**Background**

Data centres and campuses join their switches over short runs of multimode fibre. Technicians replace failed links from the front of a crowded panel while the switch runs. They need a 10 Gb/s short-reach XFP optical transceiver: a hot-pluggable module with a finger release and a duplex LC port.

**Goals**

- Carry 10.3125 Gb/s each way at 850 nm over 300 m of OM3 fibre.
- Release without tools, with one finger and at most 10 N. The release stays at rest below 3 N.
- Release must be impossible while a cord is plugged in.
- Keep dust out of the ports in shipment, and carry a readable type and serial number.
- Yearly volume: 50,000. Middle of the market, where price decides many orders.

**Constraints**

- XFP (INF-8077i) cage: body 18.35 x 8.5 mm, within 0.1; length 78 mm, within 0.5. Two sprung cage tabs catch shoulders 27 mm behind the nose and 0.8 mm deep; they must be pushed out again for release. The host's heat sink presses on the face opposite the label.
- Host connector: card edge 1.0 mm thick within 0.1, 13.3 mm wide, 2.25 mm under the label face, ending 73.2 mm behind the nose; 30 contacts at 0.8 mm pitch.
- LC ports (IEC 61754-20): 4.69 mm square within 0.05, 6.25 mm apart; ferrule stop 9.9 mm behind the catch.
- The nose, about the first 10 mm, stays outside the cage: at most 13 mm high with the release at rest.
- Mass at most 50 g.
- Loads: 90 N pull on the cord, 40 N on the card edge at insertion, 30 N pull on the release as the module is drawn out, and 30 N pressing the release past the end of its travel.
- Power at most 1.5 W at 3.13 to 3.45 V. Case 0 to 70 °C. No radio leakage that spoils the host's emissions.

We assemble and test optics and electronics, and have a toolroom. Regular suppliers machine, stamp, cast, mould and plate in most common metals and plastics, and distributors supply components.

**Design reasoning**

**What the cage leaves me**

The cage, the connector and the LC plugs fix most outer faces, so I put them on one datum: x from the nose, z from a seam between two housing halves. The ports' roof is the natural seam. With a 1.6 mm cover above it, 6.9 mm remains below for ports, optics, board and heat path.

The port is 4.69 deep, but the plug's latch needs a pocket to 7.2 below the seam. That is deeper than the body, so the nose carries a hump, 8.3 deep, in front of the cage.

A closed nose would need slides in the tool for the ports, and the pockets behind the catches would be undercut. If both bays open toward the cover, everything draws straight up. So I choose a tray and a lid.

For the tray I weigh milled aluminium, cast aluminium and cast zinc. Milling all these pockets 50,000 times a year costs too much machine time. Cast aluminium is lighter, but I would expect it to need about 1° of draft. Over 6.9 mm that takes 0.24 mm off the width, and the whole tolerance band is 0.2. Hot-chamber zinc lets me use 0.5°, which takes 0.12. The body is 18.40 at the seam and 18.28 at the floor. Zinc also fills the 0.6 mm walls between bays and spring pockets. I pay in mass: 44 g. Both halves are nickel plated.

**Letting go, but never with a cord in**

A plain pull tab on the latch is the simplest release. It fails twice: it works with a cord fitted, and the finger feels the full return springs, 15.7 N at the end of travel. A hinged bail lowers the force, and its bar swings across the ports, so that a fitted cord blocks the swing.

The bail moves two sliders, one in each side of the shell. A single bent-sheet slider would need a bridge across the body, either through the 1.6 mm above the ports or past the plug latches below. The bail already spans the nose, so its pins bridge two separate zinc castings.

Each slider has a dip where the cage's tab rests, then a ramp 0.7 high. At 1.6 mm of travel the ramp's crest stands at x = 26.7, just ahead of the shoulder at 27. The tab is then lifted past the shoulder's flat, and the eased edge leads it over the last 0.1.

A peg inside each leg works the cam. It meets the rear wall of its pocket only after about 44° of swing. A plug's latch hangs about 6 mm below the seam and should stop the bar near 50°. The sliders are then 0.6 mm out, the tab has risen only 0.2, and about 0.3 mm of the shoulder's flat still holds it, unless someone pulls the bail straight forward.

The springs are 0.32 mm stainless wire, 1.9 outside, with 16 active coils. With G = 70 GPa the rate is 70,000 x 0.32⁴ / (8 x 1.58³ x 16) = 1.45 N/mm. Fitted at 9.0 from 12.8 free, each gives 5.5 N; at the 1.8 mm stop, 8.1 N. The wire then sees 8 x 8.1 x 1.58 / (3.14 x 0.32³) = 995 MPa in shear, about half its tensile strength near 2,000, and some 30% more inside the coil. Stainless wire stands that only if the springs are preset, which their drawing must ask for.

They also hold the bail shut. They draw a tooth on each leg onto a 45° ledge, where the pins must move forward 3.2 mm per radian of swing. The bar, 6.45 mm from the pins, moves forward with them as it swings, so that is 11.0 x 3.2 / (6.45 + 3.2) = 3.6 N before friction. At the cam the slope is about 2.1 mm per radian, of which 1.5 lies along the bar's path, so 12.2 x 2.1 / (6.45 + 1.5) = 3.2 N before friction. With grease, and about 5 N on the sliders to push out the cage's tabs, I estimate 5 to 6 N.

**Optics, board and the pull of the plug**

Soldering the optics rigidly to the board would put every ferrule push into the joints, and would chain the ports' position to the board's. Instead each bought TOSA and ROSA sits in two saddles 2.95 wide on its 2.9 sleeve, and a flex tail absorbs the error. A conductive O-ring, squeezed from 1.0 to 0.8, presses the flange on the rear saddle and closes the wall round the sleeve.

The board is narrow in front, 12 mm, because the sliders take the sides there, and 15.4 behind them. It is a six-layer, low-loss FR4-class laminate with the fast pairs over a ground plane. A 3.0 mm boss passes through a 3.1 hole and takes the insertion force: 40 / (3 x 1.0) = 13 MPa on the laminate. Two guards of the shell run 4.8 mm beyond the card's end and protect it.

**Heat out, noise in**

The two fast chips take 0.55 and 0.5 W. They sit on the board's shell side, since the heat sink lies on that face, over pedestals cast into the floor. Between them goes a silicone pad, 1.5 thick in a 1.15 gap. A pad of 0.5 in a gap of 0.4 would conduct better, but a 0.1 error in the stack would leave it with no squeeze at all. At 5 W/mK the thick pad drops 0.55 x 0.00115 / (5 x 0.000016) = 7.9 K.

A moulded conductive gasket, 0.55 x 0.9, runs round the cover's spigot and is squeezed to 0.65, or 28%. At the rear it lands on the board and holds it down. Two M1.6 x 5 screws clamp metal on metal, with the board outside their path.

**Making and assembling it**

Shell, cover, sliders and bail are die cast without slides and nickel plated; only the shell is drilled and tapped. Pads and label are die cut, and the dust plug is injection moulded in EPDM. Chips, optics, O-rings and screws are bought.

The bail hooks over the nose, greased. Each slider goes on its pin with the tail raised and swings down into its groove. Springs and pads follow, then board and optics as one soldered unit, then the cover with its gasket, the screws, the label and the plug.

**Check against the brief**

- Section and length: met as drawn. 18.28 to 18.40 x 8.5, length 78. The plated casting may come out only 0.03 narrower at the floor and 0.05 wider at the seam, so the tool must be corrected after first castings. Behind their grips, the sliders lie 0.1 a side inside.
- Shoulders: met, within 0.02 of 27.0 on cover and shell, 0.8 deep.
- Card edge: met in outline. 1.0 thick, 13.3 wide, 2.25 under the label face, ending at 73.2. The fifteen contacts a face at 0.8, and their stagger for hot plugging, are left to the board's artwork.
- LC ports: not shown. 4.65 to 4.73 over the draft, 6.25 apart, stop 9.9 behind the catch, but that spares the casting and its plating just 0.01. The bays need less draft or a sizing cut.
- Nose height: met, 11.5 over the shut bail.
- Mass: met at 44 g, though heavy for its size.
- Cord, 90 N: met. If only the cover's two tabs carry it, 45 / (0.5 x 1.5) = 60 MPa in bearing; the ports' catches see about 32 MPa. Zinc yields near 220.
- Card, 40 N: met, 13 MPa where FR4 takes over 200 in compression.
- Handle, 30 N pull: met. The bar bends at 30 x 15.1 / 4 / 1.28 = 88 MPa, against a yield near 220.
- Handle, 30 N past its end: to be tested. Each pin carries about 67 N at 0.6 mm, or 122 MPa, which it stands, but the sliders pass this load up into the front of the cover, whose bending at the front screw is still to be worked out.
- Holding shut above 3 N: met with new springs. Before friction it takes 3.6 N at the bar's middle and 11.0 x 3.2 / (7.1 + 3.2) = 3.4 N at its lower edge, where springs a tenth weak still hold 3.1 N. What they lose at 70 °C must be worked out before they are ordered. Springs 11.7 long when free would press with 7.9 N together and hold only 2.5 N there, leaving the rest to friction. The longer ones add about 0.9 N to the release. Release under 10 N: to be tested.
- Cord interlock: missed. A cord stops the swing near 50°, but there the pegs leave the sliders just over 1.6 mm of travel, so a straight pull of about 15.7 N on the half-open bail could still free the module. Before tooling, the bar must be changed so that a plug stops it by 20° even with its latch pressed up: there the pegs leave the sliders 0.3 + 0.55 x (1 - cos 20°) + 1.5 x sin 20° = 0.85 mm, short of the 0.3 + 0.5 / 0.7 = 1.0 mm that frees the tab. It must still clear the plugs when shut, and be tried with cords of several makes. How far forward and up the bar has to reach for that is still to be worked out from the pressed latches of such cords. The model doesn't have this change yet: a plug stops its bar only near 50°.
- Power: the chips and optics add up to 1.17 W, leaving 0.33 W for the rest; to be tested over the supply range.
- Reach, case temperature and emissions: to be tested.
- Dust: to be tested, since the latch slots stay open below the plug's flange and only its prongs seal off the sleeves. If dust gets in, the flange must cover the slots.
- Marking: a 39.3 x 15.5 label has room, but its print isn't in the model yet.
- Price: not costed; quotes for 50,000 a year are needed before tooling.

The latch depends on its grease. Nickel on dry nickel could raise the force past 30 N or lock the cam, so the film must last, which repeated releases after heat have to prove. The springs bring the open bail only about half way back, and a finger has to shut it. I also expect the gasket to bow the cover by a few hundredths of a millimetre.

design.py (build123d, millimetres) builds the pieces and their assembly, and ends with product, the parts list, where each made piece names the folder of its shop programs. Its other words: bodies: what moves as one, the first standing still; joins: how the copies of a body hold; joints: a tree, each at 0 in the pose drawn; holds_by: the pair that keeps a setting, or hand, or load; stops: copies that meet at the end of a range; followers: pushed along until they touch; springs: their two ends; order: each copy with the way it comes from, and how far; show: about six seconds of the product at work; stands: false if it is held, hung or bolted down; mounted: what a wall, door or bench holds; beside: lies by the product; pushed: stays until it is moved on; part_of: the larger machine; yearly: how many are made in a year; spec: the ratings, loads, sizes and flows of such a product; turn: leaves its place by turning; tools: tool points with their payload.

FILE: design.py
"""10 Gb/s XFP short-reach optical transceiver, label side up, with its dust plug."""
from math import acos, cos, radians, sin, sqrt, tan
from build123d import *

# Shell, cover and sliders share one datum: x from the nose, y from the middle, z from the seam.

# Body, with the XFP section (INF-8077i): 18.35 x 8.5 within 0.1, draft included
LENGTH, WIDTH, HEIGHT = 78, 18.4, 8.5
COVER_T, COVER_END, COVER_NOTCH = 1.6, 66, 4.9
DEPTH = HEIGHT - COVER_T
EDGE_R, CORNER_R = 0.3, 0.4
WALL, ROOM_R, PLAY, GUIDE, CLOSE = 1, 0.8, 0.1, 0.07, 0.05  # with the play a side: loose, guiding and locating
DRAFT, CORE_DRAFT = 0.5, 2  # faces that guide, or that a standard fixes, take the small draft
NOSE_W, NOSE_DEPTH, CAM_WALL = 13.8, 5.4, 4.5
HUMP_X, HUMP_LEAN, HUMP_DEPTH, CHIN_R = 1.6, 0.5, 8.3, 0.8
HUMP_END, SINK_RAMP = 8.8, 4
GUARD_T, GUARD_R, HEEL_R, WEB_Z = 0.85, 0.6, 1.4, -4.1

# Duplex LC ports (IEC 61754-20): the ferrule's stop lies 9.9 behind the catch
PORT, PORT_PITCH, FERRULE_D = 4.69, 6.25, 1.25
AXIS_Z, PORT_TOP = -PORT / 2, PORT * (1 + tan(radians(DRAFT)))  # the port has its size at the axis
LATCH_SLOTS = [(3.5, 6), (2.4, 6.7)]  # width and depth, for the plug's latch and its lever
RELIEF_W, RELIEF_DEPTH = 5.6, 1.2
RELIEF_L, CATCH_X, CATCH_END, CATCH_DEPTH, BAY_END = 1.2, 2.9, 7.8, 7.2, 12.6
FERRULE_STOP = CATCH_X + 9.9
PORTS = [(0, -PORT_PITCH / 2), (0, PORT_PITCH / 2)]  # transmit, receive

# Optics, each in two saddles, with a collar that presses its flange on the rear one
SLEEVE_D, SLEEVE_BORE_L, FLANGE_D, CAN_D, CAN_X, CAN_END = 2.9, 4, 4.4, 5.4, 18.9, 22
SADDLES, SADDLE_D, SADDLE_CAP_H = [(BAY_END, 14.4), (16.4, 18.6)], SLEEVE_D + CLOSE, 1.1
COLLAR_CORD, COLLAR_GAP = 1, 0.8
FLEX_T, FLEX_W, FLEX_TOP, FLEX_LOOP, FLEX_R, FLEX_END = 0.15, 4.8, 1.6, 2.2, 0.9, 27.6

# Room for optics and board; the cover's spigot enters it, and the gasket runs round that in a rebate
OPTICS_W, BOARD_ROOM_X, BOARD_ROOM_W, REAR_WALL, PASSAGE_W = 12.4, 30.2, 15.7, 64.8, 14.3
SPIGOT_H, REBATE_W, BEAD_W, BEAD_H = 0.45, 0.75, 0.55, 0.9
BEAD_X = REAR_WALL - CLOSE + BEAD_W / 2  # where the gasket crosses the card

# Screws ISO 7046 M1.6 x 5
SCREW_XS, HEAD_D, HEAD_SUNK, HEAD_HOLE, CROSS_L, CROSS_W, CROSS_DEPTH = (13, 63.1), 3, 0.3, 3.3, 1.7, 0.4, 0.8
SCREW_D, SCREW_L, SCREW_PITCH, SCREW_HOLE, HEAD_RIM = 1.6, 5, 0.35, 1.8, 0.25
TAP_DRILL, TAP_Z, DRILL_Z, FRONT_BOSS_D, REAR_BOSS_D, SEAT_D = 1.25, -4.3, -5.4, 2.7, 3, 4.2

# Bail
LEG_W, LEG_T, PIN_D, PIN_Z, CAM_THROW, BAIL_DROP, BAR_T = 2.4, 1.1, 1.5, -2.8, 2.2, 7.1, 1.3
PIN_X, LEG_IN = CAM_WALL - LEG_W / 2, NOSE_W / 2 + PLAY
LEG_OUT = LEG_IN + LEG_T
BAR_CREST, BAR_HOLLOW, BAR_BACK, BAR_BACK_W = -1.65, -0.75, 2.9, 6.7

SWING, TRAVEL, SPARE = 90, 1.6, 0.2
STROKE = TRAVEL + SPARE
PEG_D, PEG_L, PEG_IN, CAM_LEAN, CAM_GAP = 1.1, 1.8, 6.2, 5, 0.3
CAM_FRONT, CAM_X = PIN_X - PEG_D - CAM_GAP, PIN_X - TRAVEL + CAM_THROW + PEG_D / 2

TOOTH_REACH, TOOTH_R, DETENT_LIFT, LEDGE_ANGLE = 3.2, 0.5, 0.4, radians(45)
TOOTH_ARM, BRINK = TOOTH_REACH - TOOTH_R, TOOTH_REACH - DETENT_LIFT
TOOTH_ANGLE = acos((BRINK * cos(LEDGE_ANGLE) - TOOTH_R) / TOOTH_ARM) - LEDGE_ANGLE
TOOTH_X, TOOTH_Z = TOOTH_ARM * cos(TOOTH_ANGLE), TOOTH_ARM * sin(TOOTH_ANGLE)

# Sliders, and the shoulders on which the XFP cage's tabs catch
SHOULDER_X, NOTCH_END, NOTCH_Z, TAB_DEPTH, RAIL_Z, END_GAP = 27, 29, -3.65, 1.5, -5.3, 0.3
EASE, EASE_L = 0.3, 0.5  # lead-ins of shoulders and tongues
SLIDER_OUT, EYE_IN, EYE_R = WIDTH / 2 - PLAY, LEG_OUT + PLAY, 1.5  # with its play, a slider stays within the XFP width
DIP_X, DIP_Y, RAMP_X, RAMP_L, TONGUE_END = 21.5, WIDTH / 2 - 0.8, 27.3, 1, NOTCH_END - END_GAP
GRIP_X, GRIP_PITCH, GRIP_COUNT, GRIP_R, GRIP_END = 5.1, 0.7, 6, 0.2, 9.2
SLIDER_IN, LIP_END, LIP_T, LIP_H = 7.65, 26, 0.65, 0.6
RECESS_Y, GROOVE_OUT = SLIDER_IN - GUIDE - CLOSE, SLIDER_IN + LIP_T + GUIDE

# Return springs, level with the bail's pins: 5.5 N each fitted, 8.1 N at the stop
SPRING_D, SPRING_WIRE, SPRING_COILS, SPRING_FREE, SPRING_L = 1.9, 0.32, 16, 12.8, 9
SPRING_X, SPRING_Y, LUG_L = 7.3, EYE_IN - PLAY - SPRING_D / 2, 0.9
LUG_X, POCKET_IN, POCKET_H = SPRING_X + SPRING_L, SPRING_Y - SPRING_D / 2 - PLAY, SPRING_D + 2 * PLAY

# Board, with the XFP card edge: 1.0 thick, 15 fingers a face at 0.8
BOARD_T, BOARD_Z, CARD_W, CARD_END = 1, COVER_T - 2.25, 13.3, 73.2
PARTS_Z = BOARD_Z - BOARD_T
BOARD_X, BOARD_FRONT_W, BOARD_W, BOARD_HOLE, BOARD_R = 25, 12, 15.4, REAR_BOSS_D + 2 * CLOSE, 0.5
LEDGE_XS, LEDGE_Y, TRACK_GAP = (32, 45, 58), 7.1, 0.2  # metal stays clear of the tracks
CHIP_X, CHIP, CHIP_H, PAD_T, PAD_R, PAD_GAP = 37, 4, 0.9, 1.5, 0.5, 1.15
PEDESTAL, PEDESTAL_Z = CHIP + 0.6, PARTS_Z - CHIP_H - PAD_GAP

# Recesses of the cover, and the label
RECESS_DEPTH, FIELD_X, FIELD_END, FIELD_W, FIELD_R = 0.15, 1.1, 8.9, 12.1, 1
LABEL_X, LABEL_L, LABEL_W, LABEL_T, LABEL_R, LABEL_MARGIN = 40.5, 39.3, 15.5, 0.1, 1.5, 0.4

# Dust plug: x from the flange's seat, z from the prongs' axis
PRONG, PRONG_L, PRONG_R = 4.75, 12.1, 0.5
PRONG_BORE, PRONG_BORE_L = 3.1, 6
STOP_L, STOP_W, STOP_Z, STOP_H = 3.8, 13.4, -3.2, 6.9
TAB_T, TAB_NECK, TAB_W, TAB_FLARE, TAB_END, TAB_R = 3, 8.8, 13, (-8.4, -11), -14.3, 1.5
RIB_X, RIB_PITCH, RIB_R, RIB_LENGTHS = -5.6, 1.5, 0.45, (7.2, 7.2, 7.2, 8.8, 10.8, 10.8)
BARB_X, BARB_L, BARB_H, BARB_W, BARB_ANGLE = 3, 4.2, 1.9, 3.3, 45
PLUG_AT, PLUG_YAW, PLUG_TILT = (-25.3, -1.7), 4, -7.4

SEAM_Z = BAIL_DROP - PIN_Z  # over the floor


def plan(x0, x1, width, y=0, r=0, mode=Mode.ADD):
    """A rectangle from x0 to x1, in the open sketch."""
    with Locations(((x0 + x1) / 2, y)):
        RectangleRounded(x1 - x0, width, r, mode=mode) if r else Rectangle(x1 - x0, width, mode=mode)


def both_sides(x0, x1, y0, y1):
    """A rectangle and its twin across the middle."""
    for side in (-1, 1):
        plan(x0, x1, y1 - y0, side * (y0 + y1) / 2)


def shoulder_eases(mode=Mode.ADD):
    """What is taken off the outer edges of the latch shoulders."""
    with Locations([(SHOULDER_X, side * WIDTH / 2) for side in (-1, 1)]):
        Polygon((EASE_L, 0), (0, EASE), (-EASE_L, 0), (0, -EASE), align=None, mode=mode)


def room_plan(grow=0):
    """The plan of the room for optics and board, larger by grow all round."""
    with BuildSketch(mode=Mode.PRIVATE) as room:
        plan(SADDLES[1][1], BOARD_ROOM_X, OPTICS_W)
        plan(BOARD_ROOM_X, REAR_WALL, BOARD_ROOM_W)
        fillet(room.vertices(), ROOM_R)
        if grow:
            offset(amount=grow, mode=Mode.REPLACE)
    return room.sketch


def bail_pockets():
    """What one side of the shell leaves free for the bail's peg and tooth."""
    with BuildPart(mode=Mode.PRIVATE) as pockets:
        with BuildSketch(Plane.XZ.offset(PLAY - PEG_IN)):  # rear wall to release, front wall to drive home, floor as the open stop
            lean = tan(radians(CAM_LEAN))
            foot = CAM_X - PEG_D / 2 * lean
            Polygon((CAM_FRONT, 0), (CAM_FRONT, PIN_Z), (foot, PIN_Z), (foot - PIN_Z * lean, 0), align=None)
        extrude(amount=PEG_IN - PLAY - LEG_IN)
        with BuildSketch(Plane.XZ.offset(-NOSE_W / 2)):  # the detent's ledge, and the arc on which the tooth runs on
            brink, back = PIN_X + BRINK, PIN_X + TOOTH_REACH + SPARE
            with Locations((PIN_X - DETENT_LIFT, PIN_Z)):
                Circle(TOOTH_REACH)
            rise = (back - brink) / tan(LEDGE_ANGLE)
            Polygon((PIN_X, PIN_Z), (brink, PIN_Z), (back, PIN_Z + rise), (back, 0), (PIN_X, 0), align=None)
        extrude(amount=NOSE_W / 2 - EYE_IN)
    return pockets.part


def shell_outside():
    """The shell's outer form, before anything is cored out."""
    with BuildPart() as body:
        with BuildSketch():
            plan(CAM_WALL, LENGTH, WIDTH)
        extrude(amount=-DEPTH, taper=DRAFT)
        bottom = body.edges().group_by(Axis.Z)[0]
        fillet(bottom.sort_by(Axis.X)[-1], HEEL_R)
        fillet(body.edges().filter_by(Axis.X).group_by(Axis.Z)[0], EDGE_R)
        with BuildSketch(Plane.XZ):  # hollow under the rear web, with a ramp that lifts the cage's fingers and heat sink
            Polygon((COVER_END, -DEPTH), (LENGTH, -DEPTH), (LENGTH, WEB_Z - WALL), (COVER_END + SINK_RAMP, WEB_Z - WALL), align=None)
        extrude(amount=WIDTH / 2 - WALL, both=True, mode=Mode.SUBTRACT)
        with BuildSketch():  # nose, with the hump over the plugs' latches
            plan(0, HUMP_END, NOSE_W, r=EDGE_R)
        extrude(amount=-HUMP_DEPTH, taper=DRAFT)
        with BuildSketch(Plane.XZ) as chin:
            Polygon((0, -NOSE_DEPTH), (0, -HUMP_DEPTH), (HUMP_X + HUMP_LEAN, -HUMP_DEPTH), (HUMP_X, -NOSE_DEPTH), align=None)
            fillet(chin.vertices().group_by(Axis.Y)[-1].sort_by(Axis.X)[-1], CHIN_R)
        extrude(amount=NOSE_W, both=True, mode=Mode.SUBTRACT)
    return body.part


def shell_casting():
    with BuildPart() as shell:
        add(shell_outside())
        # LC bays, round the front screw's boss, and the pockets for the optics' flanges
        with BuildSketch():
            for _, y in PORTS:
                plan(-1, BAY_END, PORT_TOP, y)
                plan(SADDLES[0][1], SADDLES[1][0], PORT_TOP, y)
            with Locations((SCREW_XS[0], 0)):
                Circle(FRONT_BOSS_D / 2, mode=Mode.SUBTRACT)
        extrude(amount=-PORT, taper=DRAFT, mode=Mode.SUBTRACT)
        # relief at each mouth, pocket behind the catch, and slots for the plug's latch
        cores = [(-1, RELIEF_L, RELIEF_W, 0, RELIEF_DEPTH), (CATCH_X, CATCH_END, PORT - PLAY, PORT, CATCH_DEPTH)]
        for x0, x1, width, start, depth in cores + [(-1, CATCH_X + 1, width, PORT, depth) for width, depth in LATCH_SLOTS]:
            with BuildSketch(Plane.XY.offset(-start)):
                for _, y in PORTS:
                    plan(x0, x1, width, y)
            extrude(amount=start - depth, taper=CORE_DRAFT, mode=Mode.SUBTRACT)
        # saddles, which widen toward the seam
        with BuildSketch(Plane.YZ.offset(BAY_END - 1)):
            with Locations([(y, AXIS_Z) for _, y in PORTS]):
                Circle(SADDLE_D / 2)
                Trapezoid(SADDLE_D + 2 * PORT * tan(radians(CORE_DRAFT)), PORT, 90 + CORE_DRAFT, align=(Align.CENTER, Align.MIN))
        extrude(amount=SADDLES[1][1] - BAY_END + 2, mode=Mode.SUBTRACT)
        # room for optics and board, and the gasket's rebate, level with the board's back
        extrude(room_plan(), amount=WALL - DEPTH, taper=CORE_DRAFT, mode=Mode.SUBTRACT)
        fillet(shell.edges(Select.LAST).group_by(Axis.Z)[0], EDGE_R)
        extrude(room_plan(REBATE_W - CLOSE), amount=BOARD_Z, mode=Mode.SUBTRACT)
        with BuildSketch():  # passage for the card
            plan(REAR_WALL - 1, COVER_END + 1, PASSAGE_W)
        extrude(amount=PARTS_Z - TRACK_GAP, taper=CORE_DRAFT, mode=Mode.SUBTRACT)
        with BuildSketch(Plane.XY.offset(PARTS_Z)):  # ledges and seat that carry the board
            for x in LEDGE_XS:
                both_sides(x - WALL / 2, x + WALL / 2, LEDGE_Y, BOARD_ROOM_W / 2 + 0.3)
            with Locations((SCREW_XS[1], 0)):
                Circle(SEAT_D / 2)
        extrude(amount=WALL - DEPTH - PARTS_Z, taper=-CORE_DRAFT)
        with BuildSketch(Plane.XY.offset(PARTS_Z - TRACK_GAP)):  # web from the seat to the rear wall
            plan(SCREW_XS[1], REAR_WALL + CORNER_R, SEAT_D - 2 * TRACK_GAP)
        extrude(amount=WALL - DEPTH - PARTS_Z + TRACK_GAP, taper=-CORE_DRAFT)
        with BuildSketch(Plane.XY.offset(PARTS_Z)):  # boss that locates the board, takes the plugging force and bears the cover
            with Locations((SCREW_XS[1], 0)):
                Circle(REAR_BOSS_D / 2)
        extrude(amount=-SPIGOT_H - PARTS_Z, taper=DRAFT)
        with BuildSketch(Plane.XY.offset(WALL - DEPTH)):  # pedestals under the chips
            for _, y in PORTS:
                plan(CHIP_X - PEDESTAL / 2, CHIP_X + PEDESTAL / 2, PEDESTAL, y, r=PAD_R + PLAY)
        extrude(amount=PEDESTAL_Z + DEPTH - WALL, taper=2 * CORE_DRAFT)
        fillet(shell.edges(Select.LAST).group_by(Axis.Z)[0], EDGE_R)
        with BuildSketch():  # open bay between the card's guards
            plan(COVER_END, LENGTH + 1, WIDTH - 2 * GUARD_T)
        extrude(amount=WEB_Z, taper=CORE_DRAFT, mode=Mode.SUBTRACT)
        fillet(shell.edges(Select.LAST).group_by(Axis.Z)[0].sort_by(Axis.X)[:-1], EDGE_R)
        with BuildSketch(Plane.XZ):  # rounded tips of the guards
            with Locations((LENGTH, 0)):
                Rectangle(2 * GUARD_R, 2 * GUARD_R)
            with Locations((LENGTH - GUARD_R, -GUARD_R)):
                Circle(GUARD_R, mode=Mode.SUBTRACT)
        extrude(amount=WIDTH, both=True, mode=Mode.SUBTRACT)
        # side recesses with the latch shoulders; grooves for the sliders' lips and spring pockets
        for x0, x1, y0, y1, z in [(CAM_WALL - 1, SHOULDER_X, LEG_OUT, WIDTH, RAIL_Z),
                                  (SPRING_X, SHOULDER_X + CLOSE, RECESS_Y, WIDTH, RAIL_Z),
                                  (DIP_X, NOTCH_END + CLOSE, RECESS_Y, WIDTH, NOTCH_Z),
                                  (SPRING_X, LIP_END + END_GAP, RECESS_Y, GROOVE_OUT + CLOSE, RAIL_Z - LIP_H - 2 * PLAY),
                                  (SPRING_X, LUG_X + LUG_L + END_GAP, POCKET_IN, SLIDER_IN, PIN_Z - POCKET_H / 2)]:
            with BuildSketch():
                both_sides(x0, x1, y0, y1)
            extrude(amount=z, taper=DRAFT, mode=Mode.SUBTRACT)
        with BuildSketch(Plane.XY.offset(NOTCH_Z)):
            shoulder_eases()
        extrude(amount=RAIL_Z - NOTCH_Z, taper=DRAFT, mode=Mode.SUBTRACT)
        pockets = bail_pockets()
        add([pockets, pockets.mirror(Plane.XZ)], mode=Mode.SUBTRACT)
    return shell.part


def make_shell():
    with BuildPart() as shell:
        add(shell_casting())
        with BuildSketch(Plane.XZ):  # tapped hole
            Polygon((0, 0), (0, DRILL_Z - 0.3 * TAP_DRILL), (TAP_DRILL / 2, DRILL_Z), (TAP_DRILL / 2, TAP_Z),
                    (SCREW_D / 2, TAP_Z), (SCREW_D / 2, 0), align=None)
        hole = revolve(axis=Axis.Z, mode=Mode.PRIVATE)
        with Locations([(x, 0) for x in SCREW_XS]):
            add(hole, mode=Mode.SUBTRACT)
    return shell.part


def make_cover():
    with BuildPart() as cover:
        with BuildSketch() as outline:
            plan(0, COVER_NOTCH, NOSE_W)
            plan(COVER_NOTCH, COVER_END, WIDTH)
            fillet(outline.vertices(), CORNER_R)
        extrude(amount=COVER_T, taper=CORE_DRAFT)
        fillet(cover.edges().group_by(Axis.Z)[-1], EDGE_R)
        with BuildSketch(Plane.XY.offset(COVER_T)):  # field on the nose, and the label's recess
            plan(FIELD_X, FIELD_END, FIELD_W, r=FIELD_R)
            with Locations((LABEL_X, 0)):
                RectangleRounded(LABEL_L + 2 * LABEL_MARGIN, LABEL_W + 2 * LABEL_MARGIN, LABEL_R + LABEL_MARGIN)
        extrude(amount=-RECESS_DEPTH, taper=30, mode=Mode.SUBTRACT)
        with BuildSketch():  # upper latch shoulders
            both_sides(SHOULDER_X, NOTCH_END - PLAY, SLIDER_IN, WIDTH / 2)
            shoulder_eases(Mode.SUBTRACT)
        extrude(amount=-TAB_DEPTH, taper=DRAFT)
        with BuildSketch():  # tongues that close the saddles, with blunt tips
            for x0, x1 in (SADDLES[0], (SADDLES[1][0], SADDLES[1][1] - REBATE_W)):
                for _, y in PORTS:
                    plan(x0 + CLOSE, x1 - CLOSE, SADDLE_D, y)
        extrude(amount=-SADDLE_CAP_H, taper=CORE_DRAFT)
        with BuildSketch(Plane.YZ):
            with Locations([(y, AXIS_Z) for _, y in PORTS]):
                Circle(SADDLE_D / 2)
        extrude(amount=SADDLES[1][1], mode=Mode.SUBTRACT)
        with BuildSketch():  # ribs that stiffen the nose and roof the springs
            both_sides(SPRING_X + PLAY, LUG_X + LUG_L, POCKET_IN + PLAY, RECESS_Y)
        extrude(amount=PIN_Z + POCKET_H / 2, taper=CORE_DRAFT)
        # spigot that stiffens the cover and carries the gasket, with rails over the board's edges
        extrude(room_plan(-CLOSE), amount=-SPIGOT_H, taper=CORE_DRAFT)
        with BuildSketch(Plane.XY.offset(-SPIGOT_H)):
            both_sides(LEDGE_XS[0] - WALL / 2, LEDGE_XS[-1] + WALL / 2, LEDGE_Y, BOARD_W / 2)
        extrude(amount=BOARD_Z + PLAY + SPIGOT_H)
        with BuildSketch(Plane.YZ.offset(SADDLES[1][1])):  # hollows over the optics' cans
            with Locations([(y, AXIS_Z) for _, y in PORTS]):
                Circle(CAN_D / 2 + TRACK_GAP)
        extrude(amount=CAN_END + TRACK_GAP - SADDLES[1][1], mode=Mode.SUBTRACT)
        with BuildSketch():  # grooves whose front ends stop the sliders
            both_sides(LUG_X - STROKE, LIP_END + END_GAP, RECESS_Y, GROOVE_OUT)
        extrude(amount=LIP_H + PLAY, taper=DRAFT, mode=Mode.SUBTRACT)
        with BuildSketch():  # room for the bail's pegs and the ends of its legs
            both_sides(CAM_FRONT, COVER_NOTCH + CORNER_R, PEG_IN - PLAY, EYE_IN)
        extrude(amount=CORNER_R, taper=CORE_DRAFT, mode=Mode.SUBTRACT)
        seat_z = COVER_T - HEAD_SUNK - HEAD_RIM + (HEAD_HOLE - HEAD_D) / 2
        with BuildSketch(Plane.XZ):  # sunk seat for a screw
            Polygon((0, COVER_T), (0, BOARD_Z), (SCREW_HOLE / 2, BOARD_Z), (SCREW_HOLE / 2, seat_z - (HEAD_HOLE - SCREW_HOLE) / 2),
                    (HEAD_HOLE / 2, seat_z), (HEAD_HOLE / 2 + CLOSE, COVER_T), align=None)
        seat = revolve(axis=Axis.Z, mode=Mode.PRIVATE)
        with Locations([(x, 0) for x in SCREW_XS]):
            add(seat, mode=Mode.SUBTRACT)
    return cover.part

def make_slider(side):
    """The slider on the receiver's side (1) or the transmitter's (-1)."""
    # the bail is the only bridge between the two
    top, bottom, end, lip_x = -PLAY, RAIL_Z + PLAY, SHOULDER_X - END_GAP, SPRING_X + STROKE + SPARE
    tip_x, inner = PIN_X - EYE_R * sqrt(2), Plane.XZ.offset(-SLIDER_IN)
    with BuildPart() as slider:
        with BuildSketch(inner) as arm:
            Polygon((tip_x, PIN_Z), (tip_x + PIN_Z - bottom, bottom), (end, bottom), (end, top), (tip_x + top - PIN_Z, top), align=None)
            fillet(arm.vertices().sort_by(Axis.X)[0], EYE_R)
            plan(end, TONGUE_END, -TAB_DEPTH - NOTCH_Z - 3 * PLAY, (NOTCH_Z - TAB_DEPTH) / 2)  # tongue
            chamfer(arm.vertices().group_by(Axis.X)[-1], EASE)
            with Locations((PIN_X, PIN_Z)):
                Circle(PIN_D / 2 + GUIDE, mode=Mode.SUBTRACT)
        extrude(amount=SLIDER_IN - WIDTH / 2)
        with BuildSketch(inner):  # room for the bail's leg, the detent and the spring
            plan(0, lip_x, 2 * DEPTH)
            plan(0, LUG_X, POCKET_H - 2 * PIN_Z)
        extrude(amount=SLIDER_IN - EYE_IN, mode=Mode.SUBTRACT)
        with BuildSketch(inner):  # guide lips, which reach almost to the tongue
            plan(lip_x, LIP_END, LIP_H + PLAY, bottom - (LIP_H + PLAY) / 2)
            plan(LUG_X, LIP_END, LIP_H + PLAY, top + (LIP_H + PLAY) / 2)
        extrude(amount=-LIP_T)
        with BuildSketch(inner):  # lug for the spring
            plan(LUG_X, LUG_X + LUG_L, SPRING_D - 2 * PLAY, PIN_Z)
        extrude(amount=SLIDER_IN - POCKET_IN - 2 * PLAY)
        with BuildSketch():  # behind the raised, grooved grip: dip for the cage's tab, ramp that lifts it, and lead-in
            Polygon((GRIP_END, WIDTH), (GRIP_END, SLIDER_OUT), (DIP_X, SLIDER_OUT), (end, DIP_Y), (RAMP_X, DIP_Y), (RAMP_X + RAMP_L, SLIDER_OUT),
                    (TONGUE_END - EASE, SLIDER_OUT), (TONGUE_END, SLIDER_OUT - EASE), (TONGUE_END, WIDTH), align=None)
            with Locations([(GRIP_X + i * GRIP_PITCH, WIDTH / 2) for i in range(GRIP_COUNT)]):
                Circle(GRIP_R)
        extrude(amount=-DEPTH, mode=Mode.SUBTRACT)
    return slider.part if side > 0 else mirror(slider.part, Plane.XZ)


def make_bail():
    """About the axis of its pins."""
    with BuildPart() as bail:
        with BuildSketch(Plane.XY.offset(-BAIL_DROP)):  # bar, hollowed in front of each plug's latch
            with BuildLine():
                wave = [(BAR_CREST, 0), (BAR_HOLLOW, PORT_PITCH / 2), (BAR_CREST, PORT_PITCH), (-LEG_W / 2, LEG_IN + LEG_T / 2)]
                Spline(wave, tangents=[(0, 1), (0, 1)])
                Polyline(wave[-1], (-LEG_W / 2, LEG_OUT), (LEG_W / 2, LEG_OUT), (LEG_W / 2, LEG_IN), (BAR_BACK, BAR_BACK_W / 2), (BAR_BACK, 0), wave[0])
            make_face()
        extrude(amount=BAR_T, dir=(0, 0, 1))
        with BuildSketch(Plane.XZ.offset(-LEG_IN)):  # leg
            plan(-LEG_W / 2, LEG_W / 2, BAIL_DROP + CAM_THROW, (CAM_THROW - BAIL_DROP) / 2)
            with Locations((0, CAM_THROW)):
                Circle(LEG_W / 2)
        extrude(amount=-LEG_T)
        corners = bail.edges().filter_by(Axis.X).group_by(Axis.Z)
        fillet([corners[0].sort_by(Axis.Y)[-1], corners[1].sort_by(Axis.Y)[-1]], CORNER_R)
        with BuildSketch(Plane.XZ.offset(-LEG_IN)):  # detent's tooth
            with Locations((TOOTH_X / 2, TOOTH_Z)):
                SlotCenterToCenter(TOOTH_X, 2 * TOOTH_R)
        extrude(amount=-LEG_T)
        with BuildSketch(Plane.XZ.offset(-LEG_IN)):  # cam peg
            with Locations((-PEG_D / 2, CAM_THROW - (PEG_L - PEG_D) / 2)):
                SlotOverall(PEG_L, PEG_D, rotation=90)
        extrude(amount=LEG_IN - PEG_IN)
        with BuildSketch(Plane.XZ.offset(-LEG_OUT)):  # pin
            Circle(PIN_D / 2)
        extrude(amount=LEG_OUT - WIDTH / 2)
        fillet(bail.edges().group_by(Axis.Y)[-1], 0.15)
        mirror(about=Plane.XZ)
    return bail.part


def make_spring():
    with BuildPart() as spring:
        with BuildSketch():
            Circle(SPRING_D / 2)
            Circle(SPRING_D / 2 - SPRING_WIRE, mode=Mode.SUBTRACT)
        extrude(amount=SPRING_L)
    return spring.part


def make_board():
    """Parts on its +z face, which looks to the shell's floor."""
    with BuildPart() as board:
        with BuildSketch() as outline:
            plan(BOARD_X, BOARD_ROOM_X + 1, BOARD_FRONT_W)
            plan(BOARD_ROOM_X + 2 * PLAY, REAR_WALL - 2 * PLAY, BOARD_W)
            plan(REAR_WALL - 1, CARD_END, CARD_W)
            fillet(outline.vertices(), BOARD_R)
            with Locations((SCREW_XS[1], 0)):
                Circle(BOARD_HOLE / 2, mode=Mode.SUBTRACT)
        extrude(amount=BOARD_T)
    return board.part


def make_optics():
    # TOSA or ROSA as sold, about its axis: LC sleeve, flange, groove, TO-46 can and flex tail
    steps = [(FERRULE_STOP - SLEEVE_BORE_L, SLEEVE_D), (SADDLES[0][1] + COLLAR_GAP, FLANGE_D), (SADDLES[1][0], SLEEVE_D), (CAN_X, CAN_D)]
    with BuildPart() as optics:
        for (x, d), (end, _) in zip(steps, steps[1:] + [(CAN_END, 0)]):
            with BuildSketch(Plane.YZ.offset(x)):
                Circle(d / 2)
            extrude(amount=end - x)
        with BuildSketch(Plane.YZ.offset(FERRULE_STOP)):
            Circle(FERRULE_D / 2)
        extrude(amount=-SLEEVE_BORE_L, mode=Mode.SUBTRACT)
        chamfer(optics.edges().group_by(Axis.X)[0], 0.25)
        x, z = CAN_END + FLEX_T / 2, PARTS_Z - AXIS_Z - FLEX_T / 2
        with BuildSketch(Plane.XZ):
            with BuildLine():
                FilletPolyline((x, FLEX_TOP), (x, -CAN_D / 2), (x + FLEX_LOOP, -CAN_D / 2), (x + FLEX_LOOP, z), (FLEX_END, z), radius=FLEX_R)
            trace(line_width=FLEX_T)
        extrude(amount=FLEX_W / 2, both=True)
    return optics.part


def make_collar():
    # O-ring, stretched on a sleeve
    with BuildPart() as collar:
        Torus((SLEEVE_D + COLLAR_CORD) / 2, COLLAR_CORD / 2)
    return collar.part


def make_chip():
    # QFN-24
    with BuildPart() as chip:
        Box(CHIP, CHIP, CHIP_H, align=(Align.CENTER, Align.CENTER, Align.MIN))
    return chip.part


def make_thermal_pad():
    # at its free thickness
    with BuildPart() as pad:
        with BuildSketch():
            RectangleRounded(CHIP, CHIP, PAD_R)
        extrude(amount=PAD_T)
    return pad.part


def make_gasket():
    """An oval bead that closes the seam round optics and board, and presses the board on its seat; z = 0 is its middle."""
    # at its free height
    path = room_plan(BEAD_W / 2 - CLOSE).wire()
    with BuildPart() as gasket:
        with BuildSketch(Plane(path @ 0, x_dir=(0, 0, 1), z_dir=path % 0)):
            SlotOverall(BEAD_H, BEAD_W)
        sweep(path=path)
    return gasket.part


def make_label():
    with BuildPart() as label:
        with BuildSketch():
            RectangleRounded(LABEL_L, LABEL_W, LABEL_R)
        extrude(amount=LABEL_T)
    return label.part


def make_screw():
    """Countersunk, with a cross recess; z = 0 is the top of the head."""
    with BuildPart() as screw:
        with BuildSketch(Plane.XZ):
            Polygon((0, 0), (0, -SCREW_L), (SCREW_D / 2, -SCREW_L), (SCREW_D / 2, -HEAD_RIM - (HEAD_D - SCREW_D) / 2),
                    (HEAD_D / 2, -HEAD_RIM), (HEAD_D / 2, 0), align=None)
        revolve(axis=Axis.Z)
        for plane in (Plane.XZ, Plane.YZ):  # the recess as two slots
            with BuildSketch(plane):
                Trapezoid(CROSS_L, CROSS_DEPTH, 55, rotation=180, align=(Align.CENTER, Align.MIN))
            extrude(amount=CROSS_W / 2, both=True, mode=Mode.SUBTRACT)
    return screw.part


def make_dust_plug():
    with BuildPart() as plug:
        with BuildSketch(Plane.XY.offset(STOP_Z)):  # stop flange
            plan(-STOP_L, 0, STOP_W)
        extrude(amount=STOP_H)
        fillet(plug.edges(), CORNER_R)
        with BuildSketch() as tab:  # grip
            half = [(-1, TAB_NECK / 2), (TAB_FLARE[0], TAB_NECK / 2), (TAB_FLARE[1], TAB_W / 2), (TAB_END, TAB_W / 2)]
            Polygon(*half, *[(x, -y) for x, y in reversed(half)], align=None)
            fillet(tab.vertices().filter_by_position(Axis.X, TAB_END, -STOP_L), TAB_R)
        grip = extrude(amount=TAB_T / 2, both=True, mode=Mode.PRIVATE)
        add(grip.fillet(EDGE_R, grip.edges().filter_by(Plane.XY)))
        for i, length in enumerate(RIB_LENGTHS):
            with Locations([(RIB_X - i * RIB_PITCH, 0, z) for z in (-TAB_T / 2, TAB_T / 2)]):
                rib = Cylinder(RIB_R, length, rotation=(90, 0, 0), mode=Mode.PRIVATE)
            for one in rib.solids():
                add(one.fillet(0.8 * RIB_R, one.edges().filter_by(GeomType.CIRCLE)))
        with BuildSketch():  # prongs, a little larger than the ports
            for _, y in PORTS:
                plan(-1, PRONG_L, PRONG, y, r=PRONG_R)
        extrude(amount=PRONG / 2, both=True)
        with BuildSketch(Plane.YZ.offset(PRONG_L)):  # room for the sleeves
            with Locations([(y, 0) for _, y in PORTS]):
                Circle(PRONG_BORE / 2)
        extrude(amount=-PRONG_BORE_L, mode=Mode.SUBTRACT)
        for _, y in PORTS:  # barbs, which drop behind the catches
            with BuildSketch(Plane.XZ.offset(-y)):
                with Locations((BARB_X + BARB_L / 2, -PRONG / 2)):
                    Trapezoid(BARB_L, BARB_H, BARB_ANGLE, rotation=180, align=(Align.CENTER, Align.MIN))
            extrude(amount=BARB_W / 2, both=True)
    return plug.part


def at(x=0, y=0, z=0, turn=(0, 0, 0)):
    """A place, with z from the seam."""
    return Location((x, y, SEAM_Z + z), turn)


if __name__ == "__main__":
    optics, collar, chip, pad, spring, screw = make_optics(), make_collar(), make_chip(), make_thermal_pad(), make_spring(), make_screw()
    plug = Rot(0, PLUG_TILT, 0) * make_dust_plug()
    assembly = Compound(children=[
        at() * make_shell(),  # Shell-1
        at() * make_cover(),  # Cover-1
        at() * make_slider(-1),  # Transmit latch slider-1
        at() * make_slider(1),  # Receive latch slider-1
        at(PIN_X, 0, PIN_Z) * make_bail(),  # Bail-1
        *[at(SPRING_X, side * SPRING_Y, PIN_Z, (0, 90, 0)) * spring for side in (-1, 1)],  # Return spring
        at(z=BOARD_Z, turn=(180, 0, 0)) * make_board(),  # Circuit board-1
        at(CHIP_X, PORTS[0][1], PARTS_Z, (180, 0, 0)) * chip,  # Transmitter chip-1
        at(CHIP_X, PORTS[1][1], PARTS_Z, (180, 0, 0)) * chip,  # Receiver chip-1
        at(*PORTS[0], AXIS_Z) * optics,  # TOSA-1
        at(*PORTS[1], AXIS_Z) * optics,  # ROSA-1
        *[at(SADDLES[0][1] + COLLAR_GAP / 2, y, AXIS_Z, (0, 90, 0)) * collar for _, y in PORTS],  # Optics collar
        *[at(CHIP_X, y, PEDESTAL_Z) * pad for _, y in PORTS],  # Thermal pad
        at(z=BOARD_Z / 2) * make_gasket(),  # EMI gasket-1
        *[at(x, 0, COVER_T - HEAD_SUNK, (0, 0, turn)) * screw for x, turn in zip(SCREW_XS, (0, 40))],  # Screw
        at(LABEL_X, 0, COVER_T - RECESS_DEPTH) * make_label(),  # Label-1
        Location((*PLUG_AT, -plug.bounding_box().min.Z), (0, 0, PLUG_YAW)) * plug,  # Dust plug-1
    ])

SLIDERS = ["Transmit latch slider-1", "Receive latch slider-1"]
UP, DOWN = [0, 0, 1], [0, 0, -1]
product = {
    "name": "10 Gb/s XFP short-reach optical transceiver",
    "yearly": 50000,
    "pieces": {
        "Shell": {"folder": "shell", "material": "zinc", "finish": "nickel"},
        "Cover": {"folder": "cover", "material": "zinc", "finish": "nickel"},
        "Transmit latch slider": {"folder": "transmit_slider", "material": "zinc", "finish": "nickel"},
        "Receive latch slider": {"folder": "receive_slider", "material": "zinc", "finish": "nickel"},
        "Bail": {"folder": "bail", "material": "zinc", "finish": "nickel"},
        "Return spring": {"folder": "spring", "material": "stainless steel 304", "finish": "stainless steel"},  # spring temper
        "Circuit board": {"folder": "board", "material": "FR4", "finish": "green"},  # a low-loss laminate
        "Thermal pad": {"folder": "thermal_pad", "material": "silicone", "finish": "light blue rubber"},  # ceramic-filled, 5 W/mK
        "EMI gasket": {"folder": "gasket", "material": "silicone", "finish": "grey rubber"},  # conductive, 35 Shore A
        "Label": {"folder": "label", "material": "PET", "finish": "white plastic"},
        "Dust plug": {"folder": "dust_plug", "material": "rubber EPDM", "finish": "black rubber"},
        "Transmitter chip": {"bought": "10 Gb/s retimer and VCSEL driver chip, QFN-24 4 x 4, 0.55 W", "finish": "black plastic", "grams": 0.05},
        "Receiver chip": {"bought": "10 Gb/s limiting amplifier and retimer chip, QFN-24 4 x 4, 0.5 W", "finish": "black plastic", "grams": 0.05},
        "TOSA": {"bought": "LC TOSA, 850 nm 10 Gb/s VCSEL with monitor diode and flex tail, 0.02 W", "finish": "#c98a2b plastic", "grams": 0.5},
        "ROSA": {"bought": "LC ROSA, 850 nm 10 Gb/s PIN diode with amplifier and flex tail, 0.1 W", "finish": "#c98a2b plastic", "grams": 0.5},
        "Optics collar": {"bought": "O-ring 2.8 x 1, conductive silicone, 65 Shore A", "material": "silicone", "finish": "grey rubber", "grams": 0.02},
        "Screw": {"bought": "ISO 7046 countersunk cross screw M1.6 x 5, with locking patch", "material": "stainless steel 304", "finish": "stainless steel", "grams": 0.1,
                  "threads": [{"male": True, "d": SCREW_D, "pitch": SCREW_PITCH, "from": [0, 0, -1], "to": [0, 0, -SCREW_L]}]},
    },
    # the sliders are two loose pieces that the bail's pins move together
    "bodies": {"module": ["Shell-1"], "sliders": SLIDERS, "bail": ["Bail-1"]},
    "joins": [*[[part, "Circuit board-1", "solder"] for part in ("Transmitter chip-1", "Receiver chip-1", "TOSA-1", "ROSA-1")],
              # the pads only cling by their own tack until they are squeezed, and the label is self-adhesive
              ["Thermal pad-1", "Shell-1", "glue"], ["Thermal pad-2", "Shell-1", "glue"], ["Label-1", "Cover-1", "glue"]],
    "joints": [{"name": "release", "type": "slide", "on": "module", "moves": "sliders", "at": [LUG_X, 0, SEAM_Z + PIN_Z], "axis": [-1, 0, 0], "range": [0, STROKE]},
               {"name": "bail", "type": "hinge", "on": "sliders", "moves": "bail", "at": [PIN_X, 0, SEAM_Z + PIN_Z], "axis": [0, 1, 0], "range": [0, SWING],
                "holds_by": ["Bail-1", "Shell-1"]}],
    # the pegs push the sliders both ways, and the springs take up the lost motion between
    "followers": [{"joint": "release", "between": ["Bail-1", "Shell-1"], "pushed": True}],
    # the open bail stops with its pegs on the floors of their pockets; both sliders stop alike
    "stops": [{"joint": "bail", "at": 0, "between": ["Bail-1", "Shell-1"]}, {"joint": "release", "at": STROKE, "between": [SLIDERS[0], "Cover-1"]}],
    "springs": [{"copy": f"Return spring-{n}", "from": ["module", [SPRING_X, side * SPRING_Y, SEAM_Z + PIN_Z]],
                 "to": ["sliders", [LUG_X, side * SPRING_Y, SEAM_Z + PIN_Z]]} for n, side in ((1, -1), (2, 1))],
    "order": [{"put": ["Shell-1"]},
              # nickel runs on nickel, so the bail's pins, pegs and teeth and the sliders' edges and lips first get a thin film of low-outgassing PFPE grease
              # the bail is hooked over the nose mostly open; each slider goes on its pin with the tail raised, and swings down into its groove
              {"put": ["Bail-1"], "turn": {"at": [PIN_X + 1, 0, SEAM_Z], "axis": [0, 1, 0], "angle": 75}, "from": UP, "travel": 14},
              *[{"put": [slider], "turn": {"at": [PIN_X, 0, SEAM_Z + PIN_Z], "axis": [0, 1, 0], "angle": -25}, "from": [0, side, 0], "travel": 6}
                for slider, side in zip(SLIDERS, (-1, 1))],
              {"put": ["Return spring-1", "Return spring-2"], "from": UP, "travel": 8},  # squeezed to their fitted length
              {"put": ["Thermal pad-1", "Thermal pad-2"], "from": UP, "travel": 10},
              {"group": "engine", "steps": [{"put": ["Circuit board-1"]},
                                            {"put": ["Transmitter chip-1", "Receiver chip-1"], "from": DOWN, "travel": 6},
                                            {"put": ["TOSA-1", "ROSA-1"], "from": DOWN, "travel": 8},
                                            {"put": ["Optics collar-1", "Optics collar-2"], "from": [-1, 0, 0], "travel": 8}]},
              {"put": ["@engine"], "from": UP, "travel": 12},
              {"group": "lid", "steps": [{"put": ["Cover-1"]}, {"put": ["EMI gasket-1"], "from": DOWN, "travel": 6}]},  # it hugs the spigot
              {"put": ["@lid"], "from": UP, "travel": 10},
              {"put": ["Screw-1", "Screw-2"], "from": UP, "travel": 10},
              {"put": ["Label-1"], "from": UP, "travel": 5},
              {"put": ["Dust plug-1"], "from": UP, "travel": 15}],
    "show": [{"move": {"bail": SWING}, "seconds": 2}, {"move": {"bail": 0}, "seconds": 1.5},
             {"move": {"bail": SWING}, "seconds": 1.5}, {"move": {"bail": 0}, "seconds": 1}],
    # in use the host's cage holds the shell by its shoulders, and nothing is bolted down
    "stands": False, "part_of": "network switch", "mounted": ["Shell-1"], "beside": ["Dust plug-1"],
    "spec": {"volts": 3.3, "watts": 1.5, "grams": 44,
             "work": [{"drive": "bail", "by": "finger", "out": "release", "travel": TRAVEL, "newtons": 5}],  # lifts the cage's tabs
             "loads": [{"on": "Bail-1", "newtons": 30, "way": [-1, 0, 0], "at": [PIN_X, 0, BAR_T / 2]},
                       {"joint": "bail", "newtons": 30},  # a finger's full force
                       {"on": "Circuit board-1", "newtons": 40, "way": [-1, 0, 0], "at": [CARD_END, 0, SEAM_Z + BOARD_Z - BOARD_T / 2]},  # insertion
                       {"on": "Shell-1", "newtons": 90, "way": [-1, 0, 0], "at": [CATCH_X, 0, SEAM_Z - NOSE_DEPTH]}],  # pull on the cord
             "mates": [["Shell-1", "LC adapter"], ["Shell-1", "XFP module"]],
             "swap": {"pull": [-1, 0, 0], "grip": "Bail-1", "release": "bail", "tools": False}},
}
